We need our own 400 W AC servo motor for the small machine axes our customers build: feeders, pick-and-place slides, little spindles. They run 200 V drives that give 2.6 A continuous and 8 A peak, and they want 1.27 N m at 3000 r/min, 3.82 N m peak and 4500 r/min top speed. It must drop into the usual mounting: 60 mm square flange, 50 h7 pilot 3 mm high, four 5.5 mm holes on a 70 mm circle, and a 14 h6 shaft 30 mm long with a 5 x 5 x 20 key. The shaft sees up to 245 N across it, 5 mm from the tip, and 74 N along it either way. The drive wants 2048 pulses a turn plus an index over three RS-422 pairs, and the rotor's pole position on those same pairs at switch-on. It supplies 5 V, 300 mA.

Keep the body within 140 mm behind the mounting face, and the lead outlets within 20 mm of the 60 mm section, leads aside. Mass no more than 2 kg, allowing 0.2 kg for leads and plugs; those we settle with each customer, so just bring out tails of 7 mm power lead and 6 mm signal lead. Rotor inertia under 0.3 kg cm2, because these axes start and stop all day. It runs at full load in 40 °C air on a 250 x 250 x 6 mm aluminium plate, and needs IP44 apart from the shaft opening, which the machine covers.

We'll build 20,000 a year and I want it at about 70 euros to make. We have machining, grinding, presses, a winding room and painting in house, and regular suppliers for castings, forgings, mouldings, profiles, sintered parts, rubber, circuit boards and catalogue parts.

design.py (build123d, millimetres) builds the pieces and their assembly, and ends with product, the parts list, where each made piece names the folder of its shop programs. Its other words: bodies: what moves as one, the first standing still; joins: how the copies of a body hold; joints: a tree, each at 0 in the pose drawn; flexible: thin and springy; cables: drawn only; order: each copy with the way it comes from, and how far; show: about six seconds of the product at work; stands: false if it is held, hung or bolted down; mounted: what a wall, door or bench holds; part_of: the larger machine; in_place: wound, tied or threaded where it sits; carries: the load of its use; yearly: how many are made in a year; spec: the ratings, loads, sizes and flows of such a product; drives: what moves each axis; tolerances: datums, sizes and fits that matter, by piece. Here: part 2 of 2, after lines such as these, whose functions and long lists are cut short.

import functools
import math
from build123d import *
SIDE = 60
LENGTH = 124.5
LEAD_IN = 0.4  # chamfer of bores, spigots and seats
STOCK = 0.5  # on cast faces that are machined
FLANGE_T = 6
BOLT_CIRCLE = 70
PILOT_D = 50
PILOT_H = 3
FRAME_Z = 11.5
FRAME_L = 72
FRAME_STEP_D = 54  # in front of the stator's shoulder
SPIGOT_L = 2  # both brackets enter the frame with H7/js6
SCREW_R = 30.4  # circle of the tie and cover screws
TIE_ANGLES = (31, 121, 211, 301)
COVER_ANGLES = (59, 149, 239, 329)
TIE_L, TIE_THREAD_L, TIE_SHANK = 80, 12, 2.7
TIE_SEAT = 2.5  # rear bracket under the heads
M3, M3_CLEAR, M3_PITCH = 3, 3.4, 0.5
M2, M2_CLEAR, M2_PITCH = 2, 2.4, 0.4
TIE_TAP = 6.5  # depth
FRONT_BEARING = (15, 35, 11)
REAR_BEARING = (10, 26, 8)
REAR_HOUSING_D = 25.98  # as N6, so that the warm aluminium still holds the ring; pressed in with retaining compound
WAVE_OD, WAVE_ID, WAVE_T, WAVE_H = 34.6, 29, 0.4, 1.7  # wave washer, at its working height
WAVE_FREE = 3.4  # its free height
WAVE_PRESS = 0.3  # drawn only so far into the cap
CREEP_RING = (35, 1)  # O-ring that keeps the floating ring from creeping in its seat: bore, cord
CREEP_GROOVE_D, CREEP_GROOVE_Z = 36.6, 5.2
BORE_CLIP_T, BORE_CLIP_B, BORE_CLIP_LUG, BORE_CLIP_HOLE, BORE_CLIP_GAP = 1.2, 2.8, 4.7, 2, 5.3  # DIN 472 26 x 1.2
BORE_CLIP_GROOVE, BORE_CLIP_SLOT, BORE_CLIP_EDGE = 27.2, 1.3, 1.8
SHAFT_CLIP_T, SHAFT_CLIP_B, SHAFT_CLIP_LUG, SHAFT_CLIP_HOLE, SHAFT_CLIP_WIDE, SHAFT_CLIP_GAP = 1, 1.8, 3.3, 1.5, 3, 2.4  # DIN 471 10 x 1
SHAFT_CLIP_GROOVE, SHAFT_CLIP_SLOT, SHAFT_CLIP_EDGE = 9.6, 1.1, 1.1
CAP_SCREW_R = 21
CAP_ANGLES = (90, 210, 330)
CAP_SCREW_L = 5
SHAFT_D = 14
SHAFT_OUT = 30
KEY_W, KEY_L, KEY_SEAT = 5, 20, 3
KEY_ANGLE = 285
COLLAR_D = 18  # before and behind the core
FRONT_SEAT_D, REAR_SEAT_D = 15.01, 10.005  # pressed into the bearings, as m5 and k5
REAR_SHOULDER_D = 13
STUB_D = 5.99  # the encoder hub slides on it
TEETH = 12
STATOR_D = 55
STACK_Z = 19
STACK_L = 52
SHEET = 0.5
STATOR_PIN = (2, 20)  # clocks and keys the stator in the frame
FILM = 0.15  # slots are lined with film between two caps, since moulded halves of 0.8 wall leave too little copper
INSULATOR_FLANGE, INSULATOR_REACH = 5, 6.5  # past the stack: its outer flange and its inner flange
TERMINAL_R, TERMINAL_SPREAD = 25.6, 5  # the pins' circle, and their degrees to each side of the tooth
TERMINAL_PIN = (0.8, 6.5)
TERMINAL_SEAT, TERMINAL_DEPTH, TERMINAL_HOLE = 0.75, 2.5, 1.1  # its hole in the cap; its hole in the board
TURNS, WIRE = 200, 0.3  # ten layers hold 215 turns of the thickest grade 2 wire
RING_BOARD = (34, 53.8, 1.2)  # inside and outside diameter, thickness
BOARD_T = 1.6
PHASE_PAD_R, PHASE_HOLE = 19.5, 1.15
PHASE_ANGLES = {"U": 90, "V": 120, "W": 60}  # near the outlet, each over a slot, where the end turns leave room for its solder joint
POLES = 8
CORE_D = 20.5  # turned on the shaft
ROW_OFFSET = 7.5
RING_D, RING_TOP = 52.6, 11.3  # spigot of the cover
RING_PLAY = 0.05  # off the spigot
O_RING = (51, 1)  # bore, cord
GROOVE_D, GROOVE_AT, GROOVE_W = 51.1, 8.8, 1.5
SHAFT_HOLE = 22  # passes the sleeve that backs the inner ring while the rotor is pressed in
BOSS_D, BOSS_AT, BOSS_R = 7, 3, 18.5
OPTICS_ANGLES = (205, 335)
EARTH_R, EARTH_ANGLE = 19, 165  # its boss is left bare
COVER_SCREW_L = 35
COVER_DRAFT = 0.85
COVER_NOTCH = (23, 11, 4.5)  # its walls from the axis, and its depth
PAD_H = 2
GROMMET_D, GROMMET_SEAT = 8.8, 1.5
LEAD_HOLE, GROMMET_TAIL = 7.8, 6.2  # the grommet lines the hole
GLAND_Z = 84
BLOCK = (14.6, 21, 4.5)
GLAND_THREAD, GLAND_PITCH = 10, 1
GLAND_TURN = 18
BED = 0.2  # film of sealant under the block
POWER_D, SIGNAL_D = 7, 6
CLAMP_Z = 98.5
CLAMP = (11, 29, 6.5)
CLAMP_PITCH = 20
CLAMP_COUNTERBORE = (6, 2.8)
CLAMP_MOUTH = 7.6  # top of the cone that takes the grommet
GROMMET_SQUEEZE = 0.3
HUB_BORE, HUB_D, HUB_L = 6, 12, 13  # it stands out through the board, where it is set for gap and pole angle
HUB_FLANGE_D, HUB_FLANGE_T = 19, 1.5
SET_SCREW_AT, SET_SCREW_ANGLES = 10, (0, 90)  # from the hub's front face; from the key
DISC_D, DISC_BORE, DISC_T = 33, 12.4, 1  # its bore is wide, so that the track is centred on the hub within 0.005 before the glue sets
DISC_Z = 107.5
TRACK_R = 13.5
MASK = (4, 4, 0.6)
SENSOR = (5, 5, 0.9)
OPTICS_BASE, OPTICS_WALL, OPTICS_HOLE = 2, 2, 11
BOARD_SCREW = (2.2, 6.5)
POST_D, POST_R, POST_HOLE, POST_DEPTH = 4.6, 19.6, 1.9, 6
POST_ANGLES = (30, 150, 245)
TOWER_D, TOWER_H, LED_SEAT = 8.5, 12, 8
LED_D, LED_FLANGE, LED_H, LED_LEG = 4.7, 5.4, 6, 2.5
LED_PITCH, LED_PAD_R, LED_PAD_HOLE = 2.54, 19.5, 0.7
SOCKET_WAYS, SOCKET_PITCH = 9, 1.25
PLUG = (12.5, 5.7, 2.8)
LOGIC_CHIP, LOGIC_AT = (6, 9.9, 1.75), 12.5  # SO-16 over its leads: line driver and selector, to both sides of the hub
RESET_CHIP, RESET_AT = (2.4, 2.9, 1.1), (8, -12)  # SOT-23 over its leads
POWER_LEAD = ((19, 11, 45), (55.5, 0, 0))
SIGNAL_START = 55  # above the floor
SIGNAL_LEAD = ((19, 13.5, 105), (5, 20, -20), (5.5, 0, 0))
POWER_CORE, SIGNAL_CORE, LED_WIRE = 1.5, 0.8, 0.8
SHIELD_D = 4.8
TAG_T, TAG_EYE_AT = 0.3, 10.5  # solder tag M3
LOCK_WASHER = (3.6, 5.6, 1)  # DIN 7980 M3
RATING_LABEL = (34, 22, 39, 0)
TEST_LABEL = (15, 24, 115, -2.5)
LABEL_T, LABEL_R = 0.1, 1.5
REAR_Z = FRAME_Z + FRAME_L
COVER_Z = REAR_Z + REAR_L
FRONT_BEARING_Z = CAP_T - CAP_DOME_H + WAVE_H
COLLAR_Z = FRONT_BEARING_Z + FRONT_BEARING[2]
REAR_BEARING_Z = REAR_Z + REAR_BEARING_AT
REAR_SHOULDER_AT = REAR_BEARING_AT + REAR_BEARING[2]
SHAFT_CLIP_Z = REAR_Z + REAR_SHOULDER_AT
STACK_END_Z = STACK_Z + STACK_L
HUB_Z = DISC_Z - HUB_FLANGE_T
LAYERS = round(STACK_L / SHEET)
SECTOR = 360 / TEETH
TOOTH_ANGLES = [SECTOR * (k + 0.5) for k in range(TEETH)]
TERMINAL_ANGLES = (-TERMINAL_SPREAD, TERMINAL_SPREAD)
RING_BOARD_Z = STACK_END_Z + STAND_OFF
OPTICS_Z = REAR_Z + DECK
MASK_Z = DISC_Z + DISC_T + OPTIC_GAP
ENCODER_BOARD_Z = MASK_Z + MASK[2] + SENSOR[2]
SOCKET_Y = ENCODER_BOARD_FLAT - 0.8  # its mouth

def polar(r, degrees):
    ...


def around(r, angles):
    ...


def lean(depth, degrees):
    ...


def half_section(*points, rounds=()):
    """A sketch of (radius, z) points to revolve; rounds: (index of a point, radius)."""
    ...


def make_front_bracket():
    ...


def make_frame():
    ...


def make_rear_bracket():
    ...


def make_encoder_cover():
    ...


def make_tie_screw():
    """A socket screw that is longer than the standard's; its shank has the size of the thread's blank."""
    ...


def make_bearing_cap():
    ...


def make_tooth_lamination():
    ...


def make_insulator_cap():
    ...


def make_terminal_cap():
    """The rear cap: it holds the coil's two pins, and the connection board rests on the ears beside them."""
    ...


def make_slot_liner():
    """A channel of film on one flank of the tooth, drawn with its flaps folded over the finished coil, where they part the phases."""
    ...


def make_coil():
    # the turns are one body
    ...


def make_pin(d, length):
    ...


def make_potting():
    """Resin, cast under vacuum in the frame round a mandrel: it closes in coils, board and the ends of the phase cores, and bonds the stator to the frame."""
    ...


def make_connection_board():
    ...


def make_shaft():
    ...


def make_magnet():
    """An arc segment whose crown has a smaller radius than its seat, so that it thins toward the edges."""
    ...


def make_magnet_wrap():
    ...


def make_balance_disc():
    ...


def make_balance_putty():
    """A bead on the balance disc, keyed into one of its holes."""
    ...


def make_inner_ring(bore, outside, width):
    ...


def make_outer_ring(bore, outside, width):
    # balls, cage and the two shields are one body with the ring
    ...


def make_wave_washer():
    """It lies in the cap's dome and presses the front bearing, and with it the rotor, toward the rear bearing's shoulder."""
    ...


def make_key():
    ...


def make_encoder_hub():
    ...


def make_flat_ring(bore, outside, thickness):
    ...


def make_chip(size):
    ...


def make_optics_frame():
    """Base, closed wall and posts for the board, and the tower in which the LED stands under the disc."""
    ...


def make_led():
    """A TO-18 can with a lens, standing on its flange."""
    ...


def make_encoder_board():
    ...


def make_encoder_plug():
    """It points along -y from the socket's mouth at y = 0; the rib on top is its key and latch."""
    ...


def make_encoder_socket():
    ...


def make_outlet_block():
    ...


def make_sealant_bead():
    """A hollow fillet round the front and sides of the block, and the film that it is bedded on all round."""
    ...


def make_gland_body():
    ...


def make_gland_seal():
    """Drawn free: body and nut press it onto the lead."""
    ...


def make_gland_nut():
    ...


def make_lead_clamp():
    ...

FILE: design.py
def make_lead_grommet():
    """Drawn free: the clamp's cone presses it onto the lead."""
    bore, tail, top = SIGNAL_D / 2, LEAD_HOLE / 2, CLAMP[2]
    with BuildPart() as grommet:
        revolve(half_section((bore, -GROMMET_TAIL), (tail - 0.05, -GROMMET_TAIL), (tail, -GROMMET_SEAT), (GROMMET_D / 2, -GROMMET_SEAT), (GROMMET_D / 2 + GROMMET_SQUEEZE, 0),
                             (CLAMP_MOUTH / 2 + GROMMET_SQUEEZE, top), (bore, top)), Axis.Z)
    return grommet.part


def make_label(size):
    with BuildPart() as label:
        with BuildSketch():
            RectangleRounded(*size[:2], LABEL_R)
        extrude(amount=LABEL_T)
    return label.part


# Standard parts


def make_pan_screw(d, length, head, high):
    """Pan head with a cross recess."""
    with BuildPart() as screw:
        revolve(half_section((0, -length), (0.38 * d, -length), (d / 2, 0.12 * d - length), (d / 2, 0), (head / 2, 0), (head / 2, high), (0, high), rounds=((5, 0.55 * high),)), Axis.Z)
        with BuildSketch(Plane.XY.offset(high)):
            Rectangle(0.55 * head, 0.13 * head)
            Rectangle(0.13 * head, 0.55 * head)
        extrude(amount=-0.6 * high, mode=Mode.SUBTRACT)
    return screw.part


def make_m3_screw(length):
    return make_pan_screw(M3, length, 5.6, 2.4)


def make_set_screw():
    with BuildPart() as screw:
        revolve(half_section((0, -M3), (1, -M3), (M3 / 2, 0.5 - M3), (M3 / 2, 0), (0, 0)), Axis.Z)
        with BuildSketch():
            RegularPolygon(0.75, 6, major_radius=False)
        extrude(amount=-1.2, mode=Mode.SUBTRACT)
    return screw.part


def make_shaft_circlip():
    """Drawn sprung into its groove; it thins toward its lugs."""
    inner, across = SHAFT_CLIP_GROOVE / 2, SHAFT_CLIP_GAP / 2 + SHAFT_CLIP_WIDE / 2
    down = math.sqrt((inner + SHAFT_CLIP_LUG - SHAFT_CLIP_HOLE) ** 2 - across ** 2)
    with BuildPart() as ring:
        with BuildSketch() as flat:
            with Locations((0, 0.2 * SHAFT_CLIP_B)):
                Circle(inner + 0.8 * SHAFT_CLIP_B)
            with Locations((-across, -0.6 * inner), (across, -0.6 * inner)):
                Rectangle(SHAFT_CLIP_WIDE, inner + SHAFT_CLIP_LUG, align=(Align.CENTER, Align.MAX))
            Circle(inner + SHAFT_CLIP_LUG, mode=Mode.INTERSECT)
            Circle(inner, mode=Mode.SUBTRACT)
            Rectangle(SHAFT_CLIP_GAP, inner + 2 * SHAFT_CLIP_LUG, align=(Align.CENTER, Align.MAX), mode=Mode.SUBTRACT)
            fillet(flat.vertices(), 0.15 * SHAFT_CLIP_B)
            with Locations((-across, -down), (across, -down)):
                Circle(SHAFT_CLIP_HOLE / 2, mode=Mode.SUBTRACT)
        extrude(amount=SHAFT_CLIP_T)
    return ring.part


def make_bore_circlip():
    """Drawn sprung into its groove; it thins toward its lugs."""
    outer, across = BORE_CLIP_GROOVE / 2, BORE_CLIP_GAP / 2 + BORE_CLIP_HOLE
    reach = outer - BORE_CLIP_LUG + BORE_CLIP_HOLE
    turn = math.asin(across / reach)
    with BuildPart() as ring:
        with BuildSketch() as flat:
            Circle(outer + BORE_CLIP_B)
            with Locations((0, -0.2 * BORE_CLIP_B)):
                Circle(outer - 0.8 * BORE_CLIP_B, mode=Mode.SUBTRACT)
            with Locations(Rot(0, 0, math.degrees(turn)) * Pos(-BORE_CLIP_GAP / 4, -outer)):
                Rectangle(2 * BORE_CLIP_HOLE + BORE_CLIP_GAP / 2, 2 * BORE_CLIP_LUG)
            mirror(about=Plane.YZ)
            Circle(outer, mode=Mode.INTERSECT)
            Rectangle(BORE_CLIP_GAP, 2 * outer, align=(Align.CENTER, Align.MAX), mode=Mode.SUBTRACT)
            fillet(flat.vertices(), 0.2 * BORE_CLIP_B)
            with Locations(*[(side * across, -reach * math.cos(turn)) for side in (-1, 1)]):
                Circle(BORE_CLIP_HOLE / 2, mode=Mode.SUBTRACT)
        extrude(amount=BORE_CLIP_T)
    return ring.part


def make_lock_washer():
    """Pressed flat, as it lies under the tight screw."""
    with BuildPart() as washer:
        add(make_flat_ring(*LOCK_WASHER))
        with Locations(Location((LOCK_WASHER[1] / 2, 0, LOCK_WASHER[2] / 2), (30, 0, 0))):  # the slanting split
            Box(LOCK_WASHER[1] / 2, 0.2, 4, mode=Mode.SUBTRACT)
    return washer.part


def make_o_ring(bore, cord):
    with BuildPart() as ring:
        Torus((bore + cord) / 2, cord / 2)
    return ring.part


def make_earth_tag():
    with BuildPart() as tag:
        with BuildSketch():
            Circle(2.75)
            with Locations((TAG_EYE_AT / 2, 0)):
                SlotCenterToCenter(TAG_EYE_AT, 3)
            Circle(1.6, mode=Mode.SUBTRACT)
            with Locations((TAG_EYE_AT, 0)):
                Circle(0.7, mode=Mode.SUBTRACT)
        extrude(amount=TAG_T)
    return tag.part


# Places

MOTOR = Plane(origin=(0, 0, SIDE / 2), x_dir=(0, 1, 0), z_dir=(1, 0, 0)).location
FLIP = Rot(180, 0, 0)


def at(z, turn=0, r=0):
    """So far behind the mounting face, turned about the axis and moved out from it."""
    return MOTOR * Rot(0, 0, turn) * Pos(r, 0, z)


def spot(x, y, z):
    """A point given about the motor's axis, in the product's frame."""
    return [round(z, 3), round(x, 3), round(y + SIDE / 2, 3)]


STACK_MIDDLE_Z = STACK_Z + STACK_L / 2
BLOCK_PLACE = Pos(GLAND_Z, 0, SIDE + BED)
GLAND_PLACE = BLOCK_PLACE * Pos(0, 0, BLOCK[2]) * Rot(0, 0, GLAND_TURN)
CLAMP_PLACE = Pos(CLAMP_Z, 0, SIDE + PAD_H)
SOCKET_PLACE = at(ENCODER_BOARD_Z + BOARD_T) * Pos(0, SOCKET_Y, 0)
EARTH_PLACE = at(REAR_Z + BOSS_AT, EARTH_ANGLE, EARTH_R) * FLIP * Rot(0, 0, 90)

if __name__ == "__main__":
    lamination, insulator, liner, coil, magnet = make_tooth_lamination(), make_insulator_cap(), make_slot_liner(), make_coil(), make_magnet()
    terminal_cap, terminal_pin, set_screw = make_terminal_cap(), make_pin(*TERMINAL_PIN), make_set_screw()
    balance_disc, putty, tie_screw = make_balance_disc(), make_balance_putty(), make_tie_screw()
    cover_screw, short_screw = make_m3_screw(COVER_SCREW_L), make_m3_screw(8)
    cap_screw, board_screw = make_pan_screw(M2, CAP_SCREW_L, 4, 1.6), make_pan_screw(*BOARD_SCREW, 4.2, 1.8)
    rotor_ends = [at(STACK_Z, KEY_ANGLE) * FLIP, at(STACK_END_Z, KEY_ANGLE)]
    assembly = Compound(children=[
        at(FRAME_Z) * make_frame(),  # Frame-1
        at(0) * make_front_bracket(),  # Front bracket-1
        at(REAR_Z) * make_rear_bracket(),  # Rear bracket-1
        at(COVER_Z) * make_encoder_cover(),  # Encoder cover-1
        at(0) * make_bearing_cap(),  # Bearing cap-1
        *[at(STACK_Z + k * SHEET, a) * lamination for a in TOOTH_ANGLES for k in range(LAYERS)],  # Stator lamination
        *[at(STACK_MIDDLE_Z, a) * Rot(roll, 0, 0) * liner for a in TOOTH_ANGLES for roll in (0, 180)],  # Slot liner
        *[at(STACK_Z, a) * FLIP * insulator for a in TOOTH_ANGLES],  # Insulator cap
        *[at(STACK_END_Z, a) * terminal_cap for a in TOOTH_ANGLES],  # Terminal cap
        *[at(STACK_END_Z + INSULATOR_FLANGE - TERMINAL_DEPTH, a + b, TERMINAL_R) * terminal_pin for a in TOOTH_ANGLES for b in TERMINAL_ANGLES],  # Terminal pin
        *[at(STACK_MIDDLE_Z, a) * coil for a in TOOTH_ANGLES],  # Stator coil
        at(STACK_MIDDLE_Z, TOOTH_ANGLES[0], STATOR_D / 2) * make_pin(*STATOR_PIN),  # Stator pin-1
        at(STACK_MIDDLE_Z) * make_potting(),  # Stator potting-1
        at(RING_BOARD_Z) * make_connection_board(),  # Connection board-1
        at(0, KEY_ANGLE) * make_shaft(),  # Shaft-1
        at(KEY_L / 2 - SHAFT_OUT, KEY_ANGLE, SHAFT_D / 2 - KEY_SEAT) * Rot(0, 90, 0) * make_key(),  # Key-1
        *[at(STACK_Z + row * STACK_L / 2, KEY_ANGLE + row * ROW_OFFSET + k * 360 / POLES) * magnet for row in (0, 1) for k in range(POLES)],  # Rotor magnet
        at(STACK_Z) * make_magnet_wrap(),  # Magnet wrap-1
        *[end * balance_disc for end in rotor_ends],  # Balance disc
        *[end * putty for end in rotor_ends],  # Balance putty
        at(FRONT_BEARING_Z) * make_inner_ring(*FRONT_BEARING),  # Front bearing inner ring-1
        at(FRONT_BEARING_Z) * make_outer_ring(*FRONT_BEARING),  # Front bearing outer ring-1
        at(CREEP_GROOVE_Z + GROOVE_W / 2) * make_o_ring(*CREEP_RING),  # Bearing O-ring-1
        at(FRONT_BEARING_Z - WAVE_H - WAVE_PRESS) * make_wave_washer(),  # Wave washer-1
        at(REAR_BEARING_Z) * make_inner_ring(*REAR_BEARING),  # Rear bearing inner ring-1
        at(REAR_BEARING_Z) * make_outer_ring(*REAR_BEARING),  # Rear bearing outer ring-1
        at(REAR_BEARING_Z - BORE_CLIP_T) * make_bore_circlip(),  # Bore circlip-1
        at(SHAFT_CLIP_Z) * make_shaft_circlip(),  # Shaft circlip-1
        *[at(REAR_Z + TIE_SEAT, a, SCREW_R) * tie_screw for a in TIE_ANGLES],  # Tie screw
        *[at(0, a, CAP_SCREW_R) * FLIP * cap_screw for a in CAP_ANGLES],  # Cap screw, thread lock
        EARTH_PLACE * make_earth_tag(),  # Earth tag-1
        EARTH_PLACE * Pos(0, 0, TAG_T) * make_lock_washer(),  # Earth washer-1
        EARTH_PLACE * Pos(0, 0, TAG_T + LOCK_WASHER[2]) * make_m3_screw(6),  # Earth screw-1
        BLOCK_PLACE * make_outlet_block(),  # Outlet block-1
        Pos(GLAND_Z, 0, SIDE) * make_sealant_bead(),  # Sealant bead-1
        GLAND_PLACE * make_gland_body(),  # Cable gland body-1
        GLAND_PLACE * make_gland_seal(),  # Cable gland seal-1
        GLAND_PLACE * make_gland_nut(),  # Cable gland nut-1
        at(OPTICS_Z) * make_optics_frame(),  # Optics frame-1
        *[at(OPTICS_Z + OPTICS_BASE, a, BOSS_R) * short_screw for a in OPTICS_ANGLES],  # Optics screw, thread lock
        at(OPTICS_Z + LED_SEAT) * Pos(0, -TRACK_R, 0) * make_led(),  # Encoder LED-1
        at(HUB_Z, KEY_ANGLE) * make_encoder_hub(),  # Encoder hub-1
        at(DISC_Z) * make_flat_ring(DISC_BORE, DISC_D, DISC_T),  # Encoder disc-1
        *[at(HUB_Z + SET_SCREW_AT, KEY_ANGLE + a, STUB_D / 2 + M3) * Rot(0, 90, 0) * set_screw for a in SET_SCREW_ANGLES],  # Hub set screw, thread lock
        at(MASK_Z) * Pos(0, -TRACK_R, 0) * make_chip(MASK),  # Encoder mask-1
        at(MASK_Z + MASK[2]) * Pos(0, -TRACK_R, 0) * make_chip(SENSOR),  # Encoder sensor-1
        at(ENCODER_BOARD_Z) * make_encoder_board(),  # Encoder board-1
        at(ENCODER_BOARD_Z + BOARD_T) * Pos(-LOGIC_AT, 0, 0) * make_chip(LOGIC_CHIP),  # Line driver-1
        at(ENCODER_BOARD_Z + BOARD_T) * Pos(LOGIC_AT, 0, 0) * make_chip(LOGIC_CHIP),  # Signal selector-1
        at(ENCODER_BOARD_Z + BOARD_T) * Pos(*RESET_AT, 0) * make_chip(RESET_CHIP),  # Reset chip-1
        *[at(ENCODER_BOARD_Z + BOARD_T, a, POST_R) * board_screw for a in POST_ANGLES],  # Board screw
        SOCKET_PLACE * make_encoder_socket(),  # Encoder socket-1
        SOCKET_PLACE * make_encoder_plug(),  # Encoder plug-1
        at(REAR_Z + GROOVE_AT + GROOVE_W / 2) * make_o_ring(*O_RING),  # Cover O-ring-1
        *[at(LENGTH - COVER_NOTCH[2], a, SCREW_R) * cover_screw for a in COVER_ANGLES],  # Cover screw, thread lock
        CLAMP_PLACE * make_lead_grommet(),  # Lead grommet-1
        CLAMP_PLACE * make_lead_clamp(),  # Lead clamp-1
        *[CLAMP_PLACE * Pos(0, way * CLAMP_PITCH / 2, CLAMP[2] - CLAMP_COUNTERBORE[1]) * short_screw for way in (-1, 1)],  # Clamp screw, thread lock
        Pos(*RATING_LABEL[2:], SIDE) * make_label(RATING_LABEL),  # Rating label-1
        Pos(*TEST_LABEL[2:], SIDE - lean(TEST_LABEL[2] - COVER_Z + STOCK, COVER_DRAFT)) * Rot(0, COVER_DRAFT, 0) * make_label(TEST_LABEL),  # Test label-1
    ])


# Wiring


def lead(x, start, legs, offset=0, bare=0):
    """Points and directions along a lead, from its cut end inward. A core lies offset to the outside of the bends, and stands bare past the cut."""
    y, z, heading, way = offset, start, 90, []
    way.append((y, z, heading))
    for straight, radius, turn in legs:
        straight += 0 if turn else bare
        y, z = y + polar(straight, heading)[0], z + polar(straight, heading)[1]
        way.append((y, z, heading))
        for _ in range(2 if turn else 0):
            chord = 2 * (radius + math.copysign(1, turn) * offset) * abs(math.sin(math.radians(turn / 4)))
            y, z, heading = y + polar(chord, heading + turn / 4)[0], z + polar(chord, heading + turn / 4)[1], heading + turn / 2
            way.append((y, z, heading))
    return [["stator", [x, y, z], [0, *polar(-1, heading)]] for y, z, heading in reversed(way)]


def laid(corners, radius):
    """Points and directions along straight runs with rounded corners, given about the motor's axis."""
    corners = [Vector(*spot(*c)) for c in corners]
    runs = [(b - a).normalized() for a, b in zip(corners, corners[1:])]
    way = [(corners[0], runs[0])]
    for corner, before, after in zip(corners[1:], runs, runs[1:]):
        back = lean(radius, before.get_angle(after) / 2)
        way += [(corner - before * back, before), (corner + after * back, after)]
    return [["stator", list(p), list(d)] for p, d in [*way, (corners[-1], runs[-1])]]


def power_core(colour, across, along, lanes):
    x, z = 0.6 * POWER_CORE * across, GLAND_Z + 0.6 * POWER_CORE * along
    inside = laid([(x, SIDE / 2, z), *[(*polar(r, a), z) for r, a, z in lanes]], 3.1 * POWER_CORE)
    return {"d": POWER_CORE, "finish": colour + " plastic", "through": lead(z, SIDE, POWER_LEAD, x, 0.5) + inside[1:]}


def signal_core(colour, pin):
    x, z = 1.2 * SIGNAL_CORE * (1 - pin // 3), CLAMP_Z + 1.2 * SIGNAL_CORE * (pin % 3 - 1)
    across, level = SOCKET_PITCH * (SOCKET_WAYS // 2 - pin), ENCODER_BOARD_Z + BOARD_T + 0.5 + PLUG[2] / 2
    lane = 21.4 + 1.2 * SIGNAL_CORE * (pin % 3 - 1)
    inside = laid([(x, SIGNAL_START - SIDE / 2, z), (x, lane, z), (across, lane, level), (across, SOCKET_Y + PLUG[1] - 3, level)], 3.1 * SIGNAL_CORE)
    return {"d": SIGNAL_CORE, "finish": colour + " plastic", "through": lead(z, SIGNAL_START, SIGNAL_LEAD, x, 0.5) + inside[1:]}


def led_wire(colour, x):
    leg, low = OPTICS_Z + LED_SEAT - LED_LEG, OPTICS_Z + OPTICS_BASE + 0.8
    return {"d": LED_WIRE, "finish": colour + " plastic", "through": laid([(x, -TRACK_R, leg + 0.5), (x, -TRACK_R, low), (x, -LED_PAD_R, low), (x, -LED_PAD_R, ENCODER_BOARD_Z)], 3.1 * LED_WIRE)}


def phase_lane(phase, z):
    """From under the outlet to the phase's pad, and down into it."""
    return [(PHASE_PAD_R, PHASE_ANGLES[phase], z), (PHASE_PAD_R, PHASE_ANGLES[phase], RING_BOARD_Z + RING_BOARD[2])]


EARTH_EYE = (math.hypot(EARTH_R, TAG_EYE_AT), EARTH_ANGLE - math.degrees(math.atan2(TAG_EYE_AT, EARTH_R)), REAR_Z + BOSS_AT - TAG_T - POWER_CORE / 2)

# Rails: the drive, in its cabinet, gives three phases of 200 V (2.6 A rated, 8 A peak) and 5 V, 0.3 A for the encoder.
# Winding: U red, V white and W blue, 0.5 mm2 each, run through the gland to the connection board, where the potting holds them; green-yellow runs to the earth tag.
# Encoder: 5 V, 0 V, the pairs A, B and S and the shield's drain run through the clamp to the plug; two wires lead on from the board to the LED.
# After switch-on the three pairs carry the pole signals U, V and W for 140 ms or more, and from then on A, B and the index.
# The motor has no brake, fan or stop button: the drive and its contactor stop it.
CABLES = [
    {"d": POWER_D, "finish": "black rubber", "through": lead(GLAND_Z, SIDE, POWER_LEAD)},
    {"d": SIGNAL_D, "finish": "black rubber", "through": lead(CLAMP_Z, SIGNAL_START, SIGNAL_LEAD)},
    {"d": SHIELD_D, "finish": "tinned", "through": lead(CLAMP_Z, SIGNAL_START, SIGNAL_LEAD, 0, 0.3)},
    power_core("red", 1, -1, [(27.5, 88.1, GLAND_Z - 0.9), *phase_lane("U", GLAND_Z + 0.4)]),
    power_core("white", -1, -1, [(27.5, 91.9, GLAND_Z - 0.9), *phase_lane("V", GLAND_Z + 0.4)]),
    power_core("blue", 1, 1, [(27, 88.1, GLAND_Z + 0.9), *phase_lane("W", GLAND_Z + 0.9)]),
    power_core("green", -1, 1, [(25.5, 92, GLAND_Z + 0.9), (22.5, 115, GLAND_Z + 1.4), EARTH_EYE]),  # green-yellow
    *[signal_core(colour, pin) for pin, colour in enumerate(("red", "black", "blue", "light blue", "yellow", "orange", "green", "white", "grey"))],
    led_wire("red", -LED_PITCH / 2),
    led_wire("black", LED_PITCH / 2),
]


def copies(piece, count, first=1):
    return [f"{piece}-{k}" for k in range(first, first + count)]


def put(copy, way, travel):
    return {"put": [copy] if isinstance(copy, str) else copy, "from": way, "travel": travel}


def outward(degrees):
    return [0, *polar(1, degrees)]


FRONT, REAR, TOP = [-1, 0, 0], [1, 0, 0], [0, 0, 1]
STACKS = [copies("Stator lamination", LAYERS, 1 + k * LAYERS) for k in range(TEETH)]
LINERS = [copies("Slot liner", 2, 1 + 2 * k) for k in range(TEETH)]
CAPS = [[f"Terminal cap-{k + 1}", f"Insulator cap-{k + 1}"] for k in range(TEETH)]
TERMINALS = [copies("Terminal pin", 2, 1 + 2 * k) for k in range(TEETH)]
HALF = TEETH // 2
COILS, MAGNETS = copies("Stator coil", TEETH), copies("Rotor magnet", 2 * POLES)
CHIPS = ["Line driver-1", "Signal selector-1", "Reset chip-1"]
PAINT, STEEL = "#1c1f26 paint", "bright steel"
GLAND = "low cable gland M10 x 1, cable 6 to 7 mm, nylon"
CONNECTOR = "JST GH 9-way, 1.25 mm, 1 A, 105 C"

product = {
    "name": "AC servo motor 400 W, 200 V, 3000 r/min, with incremental encoder",
    "yearly": 20000,
    "pieces": {
        "Frame": {"folder": "frame", "material": "aluminium 6063-T6", "finish": PAINT},
        "Front bracket": {"folder": "front_bracket", "material": "aluminium A380", "finish": "aluminium", "inside": PAINT,  # only its turned faces are bright, and its sides are painted like its hollows
                          "threads": [{"male": False, "d": M3, "pitch": M3_PITCH, "from": [x, y, FRAME_Z], "to": [x, y, FRAME_Z - TIE_TAP]} for x, y in around(SCREW_R, TIE_ANGLES)]},
        "Rear bracket": {"folder": "rear_bracket", "material": "aluminium A380", "finish": PAINT},
        "Encoder cover": {"folder": "encoder_cover", "material": "aluminium A380", "finish": PAINT},
        "Bearing cap": {"folder": "bearing_cap", "material": "steel DC01", "finish": "blackened steel"},
        "Tie screw": {"folder": "tie_screw", "material": "bolt steel 23MnB4", "finish": "blackened steel",
                      "threads": [{"male": True, "d": M3, "pitch": M3_PITCH, "from": [0, 0, TIE_THREAD_L - TIE_L], "to": [0, 0, -TIE_L]}]},
        "Stator lamination": {"folder": "stator_lamination", "material": "electrical steel M400-50A", "finish": "steel"},
        "Insulator cap": {"folder": "insulator_cap", "material": "PBT-GF30 V0", "finish": "white plastic"},
        "Terminal cap": {"folder": "terminal_cap", "material": "PBT-GF30 V0", "finish": "white plastic"},
        "Shaft": {"folder": "shaft", "material": "steel C45", "finish": STEEL},
        "Balance disc": {"folder": "balance_disc", "material": "brass C260", "finish": "brass"},
        "Connection board": {"folder": "connection_board", "material": "FR4", "finish": "green plastic"},
        "Encoder board": {"folder": "encoder_board", "material": "FR4", "finish": "green plastic"},
        "Encoder hub": {"folder": "encoder_hub", "material": "brass C360", "finish": "brass",
                        "threads": [{"male": False, "d": M3, "pitch": M3_PITCH, "from": [*polar(HUB_D / 2, a), SET_SCREW_AT], "to": [*polar(HUB_BORE / 2, a), SET_SCREW_AT]} for a in SET_SCREW_ANGLES]},
        "Optics frame": {"folder": "optics_frame", "material": "PPS-GF40", "finish": "black plastic"},
        "Outlet block": {"folder": "outlet_block", "material": "aluminium A380", "finish": PAINT},
        "Lead clamp": {"folder": "lead_clamp", "material": "aluminium A380", "finish": PAINT},
        "Lead grommet": {"folder": "lead_grommet", "material": "rubber NBR", "finish": "black rubber"},
        "Rating label": {"folder": "rating_label", "material": "PET", "finish": "#9aa0a8 plastic"},
        "Test label": {"folder": "test_label", "material": "PET", "finish": "#9aa0a8 plastic"},
        "Stator coil": {"bought": f"enamelled copper wire {WIRE} mm, grade 2, 155 C, {TURNS} turns, 200 V", "material": "copper", "finish": "copper", "grams": 16.9},
        "Slot liner": {"bought": f"aramid-polyester slot insulation film {FILM} mm, class F, 155 C, creased and cut to length", "material": "PET", "finish": "white plastic", "grams": 0.3},
        "Terminal pin": {"bought": "knurled bobbin terminal pin {} x {}, tinned brass".format(*TERMINAL_PIN), "material": "brass, tinned", "finish": "tinned", "grams": 0.027},
        "Stator pin": {"bought": "ISO2338 {}x{}".format(*STATOR_PIN)},
        "Stator potting": {"bought": "mineral-filled epoxy potting resin, class F", "material": "epoxy", "finish": "clear", "grams": 25},
        "Rotor magnet": {"bought": "neodymium arc magnet N45SH, R13.25 x R10.25 x 26, 43 deg", "material": "neodymium", "finish": "nickel", "grams": 4.75},
        "Magnet wrap": {"bought": "glass-fibre banding tape with epoxy, 0.2 mm", "material": "glass fibre", "finish": "clear", "grams": 1.7},
        "Balance putty": {"bought": "epoxy resin balancing putty", "material": "epoxy", "finish": "blue plastic", "grams": 0.13},
        "Key": {"bought": "square-ended parallel key DIN6885 B 5 x 5 x 20, steel C45", "material": "steel C45", "finish": STEEL, "grams": 3.92},
        "Front bearing inner ring": {"bought": "BEARING 6202"},
        "Front bearing outer ring": {"bought": "BEARING 6202"},
        "Rear bearing inner ring": {"bought": "BEARING 6000"},
        "Rear bearing outer ring": {"bought": "BEARING 6000"},
        "Bearing O-ring": {"bought": "ORING {}x{}".format(*CREEP_RING)},
        "Wave washer": {"bought": f"wave spring washer for bearing 6202, 34.6 x 29 x 0.4, 3 waves, {WAVE_FREE} high, 60 N at {WAVE_H}", "material": "spring steel", "finish": STEEL, "grams": 0.878, "flexible": True},
        "Bore circlip": {"bought": "bore circlip DIN 472 26 x 1.2, groove 27.2 x 1.3", "material": "spring steel", "finish": "blackened spring steel", "grams": 1.593, "flexible": True},
        "Shaft circlip": {"bought": "shaft circlip DIN 471 10 x 1, groove 9.6 x 1.1", "material": "spring steel", "finish": "blackened spring steel", "grams": 0.427, "flexible": True},
        "Cap screw, thread lock": {"bought": f"ISO7045 M2x{CAP_SCREW_L}", "finish": "blackened steel"},
        "Cover screw, thread lock": {"bought": f"ISO7045 M3x{COVER_SCREW_L}", "finish": "blackened steel"},
        "Clamp screw, thread lock": {"bought": "ISO7045 M3x8"},
        "Optics screw, thread lock": {"bought": "ISO7045 M3x8"},
        "Earth screw": {"bought": "ISO7045 M3x6"},
        "Board screw": {"bought": "TAPPING {}x{}".format(*BOARD_SCREW)},
        "Hub set screw, thread lock": {"bought": "ISO4026 M3x3"},
        "Earth tag": {"bought": "solder tag M3, straight", "material": "brass, tinned", "finish": "tinned", "grams": 0.105},
        "Earth washer": {"bought": "spring lock washer M3, DIN 7980, square section, 3.1 x 5.6 x 1", "material": "zinc steel", "finish": "zinc steel", "grams": 0.102},
        "Cover O-ring": {"bought": "ORING 51x1"},
        "Sealant bead": {"bought": "epoxy sealing compound", "material": "epoxy", "finish": "#3d2f28 plastic", "grams": 0.2},
        "Cable gland body": {"bought": GLAND, "material": "pa6", "finish": "black plastic", "grams": 0.6,
                             "threads": [{"male": True, "d": GLAND_THREAD, "pitch": GLAND_PITCH, "from": [0, 0, 0], "to": [0, 0, 0.5 - BLOCK[2]]}]},
        "Cable gland seal": {"bought": GLAND, "material": "rubber", "finish": "black rubber", "grams": 0.3},
        "Cable gland nut": {"bought": GLAND, "material": "pa6", "finish": "black plastic", "grams": 0.85},
        "Encoder disc": {"bought": "chromed glass code disc 33 x 12.4 x 1, 2048 lines, index and 8-pole tracks", "material": "glass", "finish": "clear", "grams": 1.9},
        "Encoder mask": {"bought": "chromed glass reticle 4 x 4 x 0.6, 2048 lines", "material": "glass", "finish": "clear", "grams": 0.02},
        "Encoder sensor": {"bought": "six-channel optical encoder sensor chip with LED control, QFN 5 x 5, 5 V, 125 C", "material": "epoxy", "finish": "black plastic", "grams": 0.06},
        "Line driver": {"bought": "quad RS-422 line driver, SO-16, 5 V, 125 C", "material": "epoxy", "finish": "black plastic", "grams": 0.15},
        "Signal selector": {"bought": "quad 2-to-1 data selector 74HC157, SO-16, 5 V, 125 C", "material": "epoxy", "finish": "black plastic", "grams": 0.15},
        "Reset chip": {"bought": "reset chip, 4 V threshold, low for 140 ms or more after switch-on, SOT-23, 125 C", "material": "epoxy", "finish": "black plastic", "grams": 0.01},
        "Encoder LED": {"bought": "point-source infrared LED 850 nm, TO-18 with lens, collimated to 1 deg, 1.5 V 50 mA, 125 C", "material": "steel", "finish": "gold", "grams": 0.3},
        "Encoder socket": {"bought": "board socket " + CONNECTOR, "material": "nylon", "finish": "white plastic", "grams": 0.3},
        "Encoder plug": {"bought": "crimp plug " + CONNECTOR, "material": "nylon", "finish": "white plastic", "grams": 0.25},
    },
    "bodies": {
        "stator": ["Frame-1"],
        "rotor": ["Shaft-1", "Key-1", *MAGNETS, "Magnet wrap-1", *copies("Balance disc", 2), *copies("Balance putty", 2),
                  "Front bearing inner ring-1", "Rear bearing inner ring-1", "Shaft circlip-1", "Encoder hub-1", "Encoder disc-1", *copies("Hub set screw, thread lock", 2)],
    },
    "joins": [
        *[[a, b, "glue"] for stack in STACKS for a, b in zip(stack, stack[1:])],  # baked bonding varnish
        ["Stator lamination-1", "Frame-1", "press"],
        *[[coil, copy, "tie"] for coil, liners, caps in zip(COILS, LINERS, CAPS) for copy in liners + caps],
        *[[pin, caps[0], "press"] for pins, caps in zip(TERMINALS, CAPS) for pin in pins],
        *[[pin, other, "solder"] for pins, coil in zip(TERMINALS, COILS) for pin in pins for other in (coil, "Connection board-1")],
        *[["Stator potting-1", copy, "glue"] for copy in (*COILS, *[stack[0] for stack in STACKS], "Stator pin-1", "Connection board-1", "Frame-1")],
        ["Rear bearing outer ring-1", "Rear bracket-1", "press"],
        ["Key-1", "Shaft-1", "press"],
        ["Front bearing inner ring-1", "Shaft-1", "press"],
        ["Rear bearing inner ring-1", "Shaft-1", "press"],
        *[[magnet, other, "glue"] for magnet in MAGNETS for other in ("Shaft-1", "Magnet wrap-1")],
        *[[disc, "Shaft-1", "glue"] for disc in copies("Balance disc", 2)],
        *[[putty, disc, "glue"] for putty, disc in zip(copies("Balance putty", 2), copies("Balance disc", 2))],
        ["Encoder disc-1", "Encoder hub-1", "glue"],
        ["Encoder LED-1", "Optics frame-1", "glue"],
        ["Encoder mask-1", "Encoder sensor-1", "glue"],
        ["Encoder sensor-1", "Encoder board-1", "solder"],
        *[[chip, "Encoder board-1", "solder"] for chip in CHIPS],
        ["Encoder socket-1", "Encoder board-1", "solder"],
        ["Encoder plug-1", "Encoder socket-1", "press"],  # its contacts grip and its rib latches
        ["Sealant bead-1", "Outlet block-1", "glue"],
        ["Sealant bead-1", "Frame-1", "glue"],
        ["Sealant bead-1", "Rear bracket-1", "glue"],
        ["Cable gland body-1", "Outlet block-1", "glue"],  # the same sealant shuts and locks its thread
        ["Rating label-1", "Frame-1", "glue"],
        ["Test label-1", "Encoder cover-1", "glue"],
    ],
    "joints": [{"name": "shaft", "type": "hinge", "on": "stator", "moves": "rotor", "at": spot(0, 0, 0), "axis": REAR}],
    # Hot, the winding gives 0.52 N m/A, 3.9 N m at 8 A, and 142 V between phases at 4500 r/min
    # A phase has 1.6 ohms cold. At rated load the losses are 57 W: on a plate of 250 x 250 x 6 in air of 40 C the winding reaches 111 C and the housing 88 C
    "drives": [{"joint": "shaft", "by": ["Stator coil-1", "Rotor magnet-1"], "rated": 1.27, "peak": 3.82, "speed": 4500 * 6, "brake": False}],
    "cables": CABLES,
    "order": [
        *[{"group": f"tooth {k + 1}", "steps": [
            {"put": stack[:1]},
            *[put(sheet, REAR, 2) for sheet in stack[1:]],
            put(liners[0], outward(a + 90), 10),
            put(liners[1], outward(a - 90), 10),
            put(caps[0], REAR, 5),
            put(caps[1], FRONT, 5),
            put(pins, REAR, 5),
            {"put": [coil], "in_place": "wound"},
        ]} for k, (a, stack, liners, caps, pins, coil) in enumerate(zip(TOOTH_ANGLES, STACKS, LINERS, CAPS, TERMINALS, COILS))],
        *[{"group": f"half {half + 1}", "steps": [
            {"put": [f"@tooth {half * HALF + 1}"]},
            *[put(f"@tooth {k + 1}", outward(k * SECTOR + 90), 20) for k in range(half * HALF + 1, (half + 1) * HALF)],  # each groove goes straight onto its neighbour's tongue
        ]} for half in (0, 1)],
        {"group": "stator", "steps": [
            {"put": ["@half 1"]},
            put("@half 2", outward(270), 20),  # a collet draws the ring onto a mandrel, and holds it round until the frame has shrunk on
            put("Connection board-1", REAR, 10),  # the three phase cores are soldered into it beforehand, from its underside, and clipped to 0.5
            put("Stator pin-1", outward(TOOTH_ANGLES[0]), 5),
        ]},
        {"put": ["Frame-1"]},
        put("@stator", REAR, 80),  # into the frame at 180 C
        {"put": ["Stator potting-1"], "in_place": "poured"},
        put("Outlet block-1", TOP, 10),  # over the lead, whose cores lie in the frame's notch
        {"group": "rear bracket", "steps": [
            {"put": ["Rear bracket-1"]},
            put(["Rear bearing inner ring-1", "Rear bearing outer ring-1"], FRONT, 15),
            put("Bore circlip-1", FRONT, 6),
            put("Earth tag-1", FRONT, 10),
            put("Earth washer-1", FRONT, 10),
            put("Earth screw-1", FRONT, 15),
        ]},
        put("@rear bracket", REAR, 15),  # its T-slot slides over the block's legs
        {"group": "front bracket", "steps": [{"put": ["Front bracket-1"]}, put("Bearing O-ring-1", FRONT, 12)]},
        put("@front bracket", FRONT, 10),
        put(copies("Tie screw", 4), REAR, 95),

        {"group": "rotor", "steps": [
            {"put": ["Shaft-1"]},
            put("Balance disc-1", FRONT, 55),
            *[put(magnet, outward(KEY_ANGLE + k // POLES * ROW_OFFSET + k * 360 / POLES), 10) for k, magnet in enumerate(MAGNETS)],
            put("Balance disc-2", REAR, 55),
            {"put": ["Magnet wrap-1"], "in_place": "wound"},
            {"put": copies("Balance putty", 2), "in_place": "poured"},
            put(["Front bearing inner ring-1", "Front bearing outer ring-1"], FRONT, 45),
        ]},
        put("@rotor", FRONT, 125),  # guided on both ends, and pressed into the rear bearing against a sleeve on its inner ring
        put("Shaft circlip-1", REAR, 32),
        put("Wave washer-1", FRONT, 35),
        put("Bearing cap-1", FRONT, 35),
        put(copies("Cap screw, thread lock", 3), FRONT, 40),
        put(["Cable gland body-1", "Cable gland seal-1", "Cable gland nut-1"], TOP, 10),
        {"put": ["Sealant bead-1"], "in_place": "poured"},  # its film is laid earlier, before the block goes on
        {"group": "optics", "steps": [{"put": ["Optics frame-1"]}, put("Encoder LED-1", REAR, 16)]},
        put("@optics", REAR, 30),
        put(copies("Optics screw, thread lock", 2), REAR, 30),
        {"group": "disc", "steps": [{"put": ["Encoder hub-1"]}, put("Encoder disc-1", REAR, 15)]},  # centred under a microscope, with the hub locked on an arbor
        put("@disc", REAR, 16),
        {"group": "board", "steps": [{"put": ["Encoder board-1"]}, put("Encoder socket-1", REAR, 5), put(CHIPS, REAR, 5), put("Encoder sensor-1", FRONT, 5), put("Encoder mask-1", FRONT, 5)]},
        put("@board", REAR, 14),
        put(copies("Board screw", 3), REAR, 12),
        # With the board live and the rotor held by a current from U to V, the hub is drawn up to the feeler, turned to the edge of the U signal at the selector's pin, and locked
        *[put(f"Hub set screw, thread lock-{k + 1}", outward(KEY_ANGLE + a), 5) for k, a in enumerate(SET_SCREW_ANGLES)],
        put("Cover O-ring-1", REAR, 30),
        {"group": "cover", "steps": [  # the lead is clamped in the cover first, so that nothing moves it afterwards
            {"put": ["Encoder cover-1"]},
            put("Lead grommet-1", TOP, 12),
            put("Lead clamp-1", TOP, 15),
            put(copies("Clamp screw, thread lock", 2), TOP, 15),
        ]},
        put("Encoder plug-1", TOP, 12),  # its cores reach with the cover held just behind the socket
        put("@cover", REAR, 32),
        put(copies("Cover screw, thread lock", 4), REAR, 42),
        put("Key-1", outward(KEY_ANGLE), 6),
        put(["Rating label-1", "Test label-1"], TOP, 5),
    ],
    "show": [
        {"move": {"shaft": 180}, "seconds": 1.2},
        {"move": {"shaft": 90}, "seconds": 0.6},
        {"move": {"shaft": 1170}, "seconds": 2.4},
        {"move": {"shaft": 0}, "seconds": 2.2},
    ],
    "tolerances": {
        "Front bracket": {"general": "ISO 2768-mK", "datums": [[PILOT_D / 2 + 2, 0, 0], [PILOT_D / 2, 0, -PILOT_H / 2], [*polar(BOLT_CIRCLE / 2, 45), FLANGE_T / 2]],
                          "features": [{"at": [PILOT_D / 2, 0, -PILOT_H / 2], "size": "h7", "ra": 1.6},
                                       *[{"at": [FRONT_BEARING[1] / 2, 0, z], "size": "H6", "position": 0.02, "ra": 0.8} for z in (CREEP_GROOVE_Z / 2, FRAME_Z - 2)],
                                       {"at": [CREEP_GROOVE_D / 2, 0, CREEP_GROOVE_Z + GROOVE_W / 2], "size": "JS9"},
                                       {"at": [FRAME_STEP_D / 2, 0, FRAME_Z + SPIGOT_L / 2], "size": "js6", "position": 0.02},
                                       {"at": [SIDE / 2 - 1, 0, FRAME_Z], "place": 0.05}]},
        "Frame": {"general": "ISO 2768-mK", "datums": [[SIDE / 2 - 1, 0, 0], [STATOR_D / 2, 0, FRAME_L / 2]],
                  "features": [{"at": [STATOR_D / 2, 0, FRAME_L / 2], "size": "H7", "ra": 1.6}, {"at": [FRAME_STEP_D / 2, 0, SPIGOT_L], "size": "H7", "position": 0.02},
                               {"at": [SIDE / 2 - 1, 0, FRAME_L], "place": 0.05}]},
        "Rear bracket": {"general": "ISO 2768-mK", "datums": [[SIDE / 2 - 1, 0, 0], [STATOR_D / 2, 0, -SPIGOT_L / 2]],
                         "features": [{"at": [STATOR_D / 2, 0, -SPIGOT_L / 2], "size": "js6"},
                                      {"at": [REAR_HOUSING_D / 2, 0, REAR_SHOULDER_AT / 2], "size": "JS6", "position": 0.02, "ra": 0.8},
                                      {"at": [SHAFT_HOLE / 2 + 1, 0, REAR_SHOULDER_AT], "place": 0.05},
                                      {"at": [(RING_D - RING_PLAY) / 2, 0, (GROOVE_AT + GROOVE_W + RING_TOP - LEAD_IN) / 2], "size": "js7"},
                                      {"at": [GROOVE_D / 2, 0, GROOVE_AT + GROOVE_W / 2], "size": "h8", "ra": 1.6}]},
        "Encoder cover": {"general": "ISO 2768-mK", "datums": [[SIDE / 2 - 1, 0, 0], [RING_D / 2, 0, 2]],
                          "features": [{"at": [RING_D / 2, 0, 2], "size": "H8", "ra": 1.6}]},
        "Shaft": {"general": "ISO 2768-mK", "datums": [[REAR_SHOULDER_D / 2 - 0.8, 0, REAR_BEARING_Z], [FRONT_SEAT_D / 2, 0, COLLAR_Z / 2]],
                  "features": [{"at": [-SHAFT_D / 2, 0, -SHAFT_OUT / 2], "size": "h6", "position": 0.02, "ra": 0.8},
                               {"at": [FRONT_SEAT_D / 2, 0, COLLAR_Z / 2], "size": "js5", "ra": 0.4},
                               {"at": [COLLAR_D / 2 - 1, 0, COLLAR_Z], "place": 0.05},
                               {"at": [CORE_D / 2, 0, STACK_MIDDLE_Z], "size": "h8", "position": 0.03},
                               {"at": [REAR_SEAT_D / 2, 0, REAR_BEARING_Z + REAR_BEARING[2] / 2], "size": "js5", "position": 0.01, "ra": 0.4},
                               {"at": [STUB_D / 2, 0, HUB_Z + HUB_L / 2], "size": "js5", "position": 0.01, "ra": 0.4}]},
        "Encoder hub": {"general": "ISO 2768-fH", "datums": [[HUB_FLANGE_D / 2 - 1, 0, HUB_FLANGE_T], [-HUB_BORE / 2, 0, HUB_L / 2]],
                        "features": [{"at": [-HUB_BORE / 2, 0, HUB_L / 2], "size": "H6", "ra": 0.8}]},
    },
    "carries": [{"on": ["Shaft-1"], "newtons": 245}],
    "stands": False,
    "mounted": ["Front bracket-1"],
    "part_of": "servo axis of a machine",
    "spec": {
        "size": [LENGTH + SHAFT_OUT, None, None],
        "grams": 1700,  # with whole leads and their plugs
        "volts": 200,
        "watts": 400,
        "ip": 44,  # the rating leaves out the shaft's opening, which the driven machine covers
        "mates": [["Front bracket-1", "PCD 70"]],
        "loads": [{"on": "Shaft-1", "newtons": 245, "way": [0, 0, -1], "at": spot(0, 0, 5 - SHAFT_OUT)},
                  {"on": "Shaft-1", "newtons": 74, "way": REAR, "at": spot(0, 0, -SHAFT_OUT)},
                  {"joint": "shaft", "newton_metres": 3.82}],
    },
}
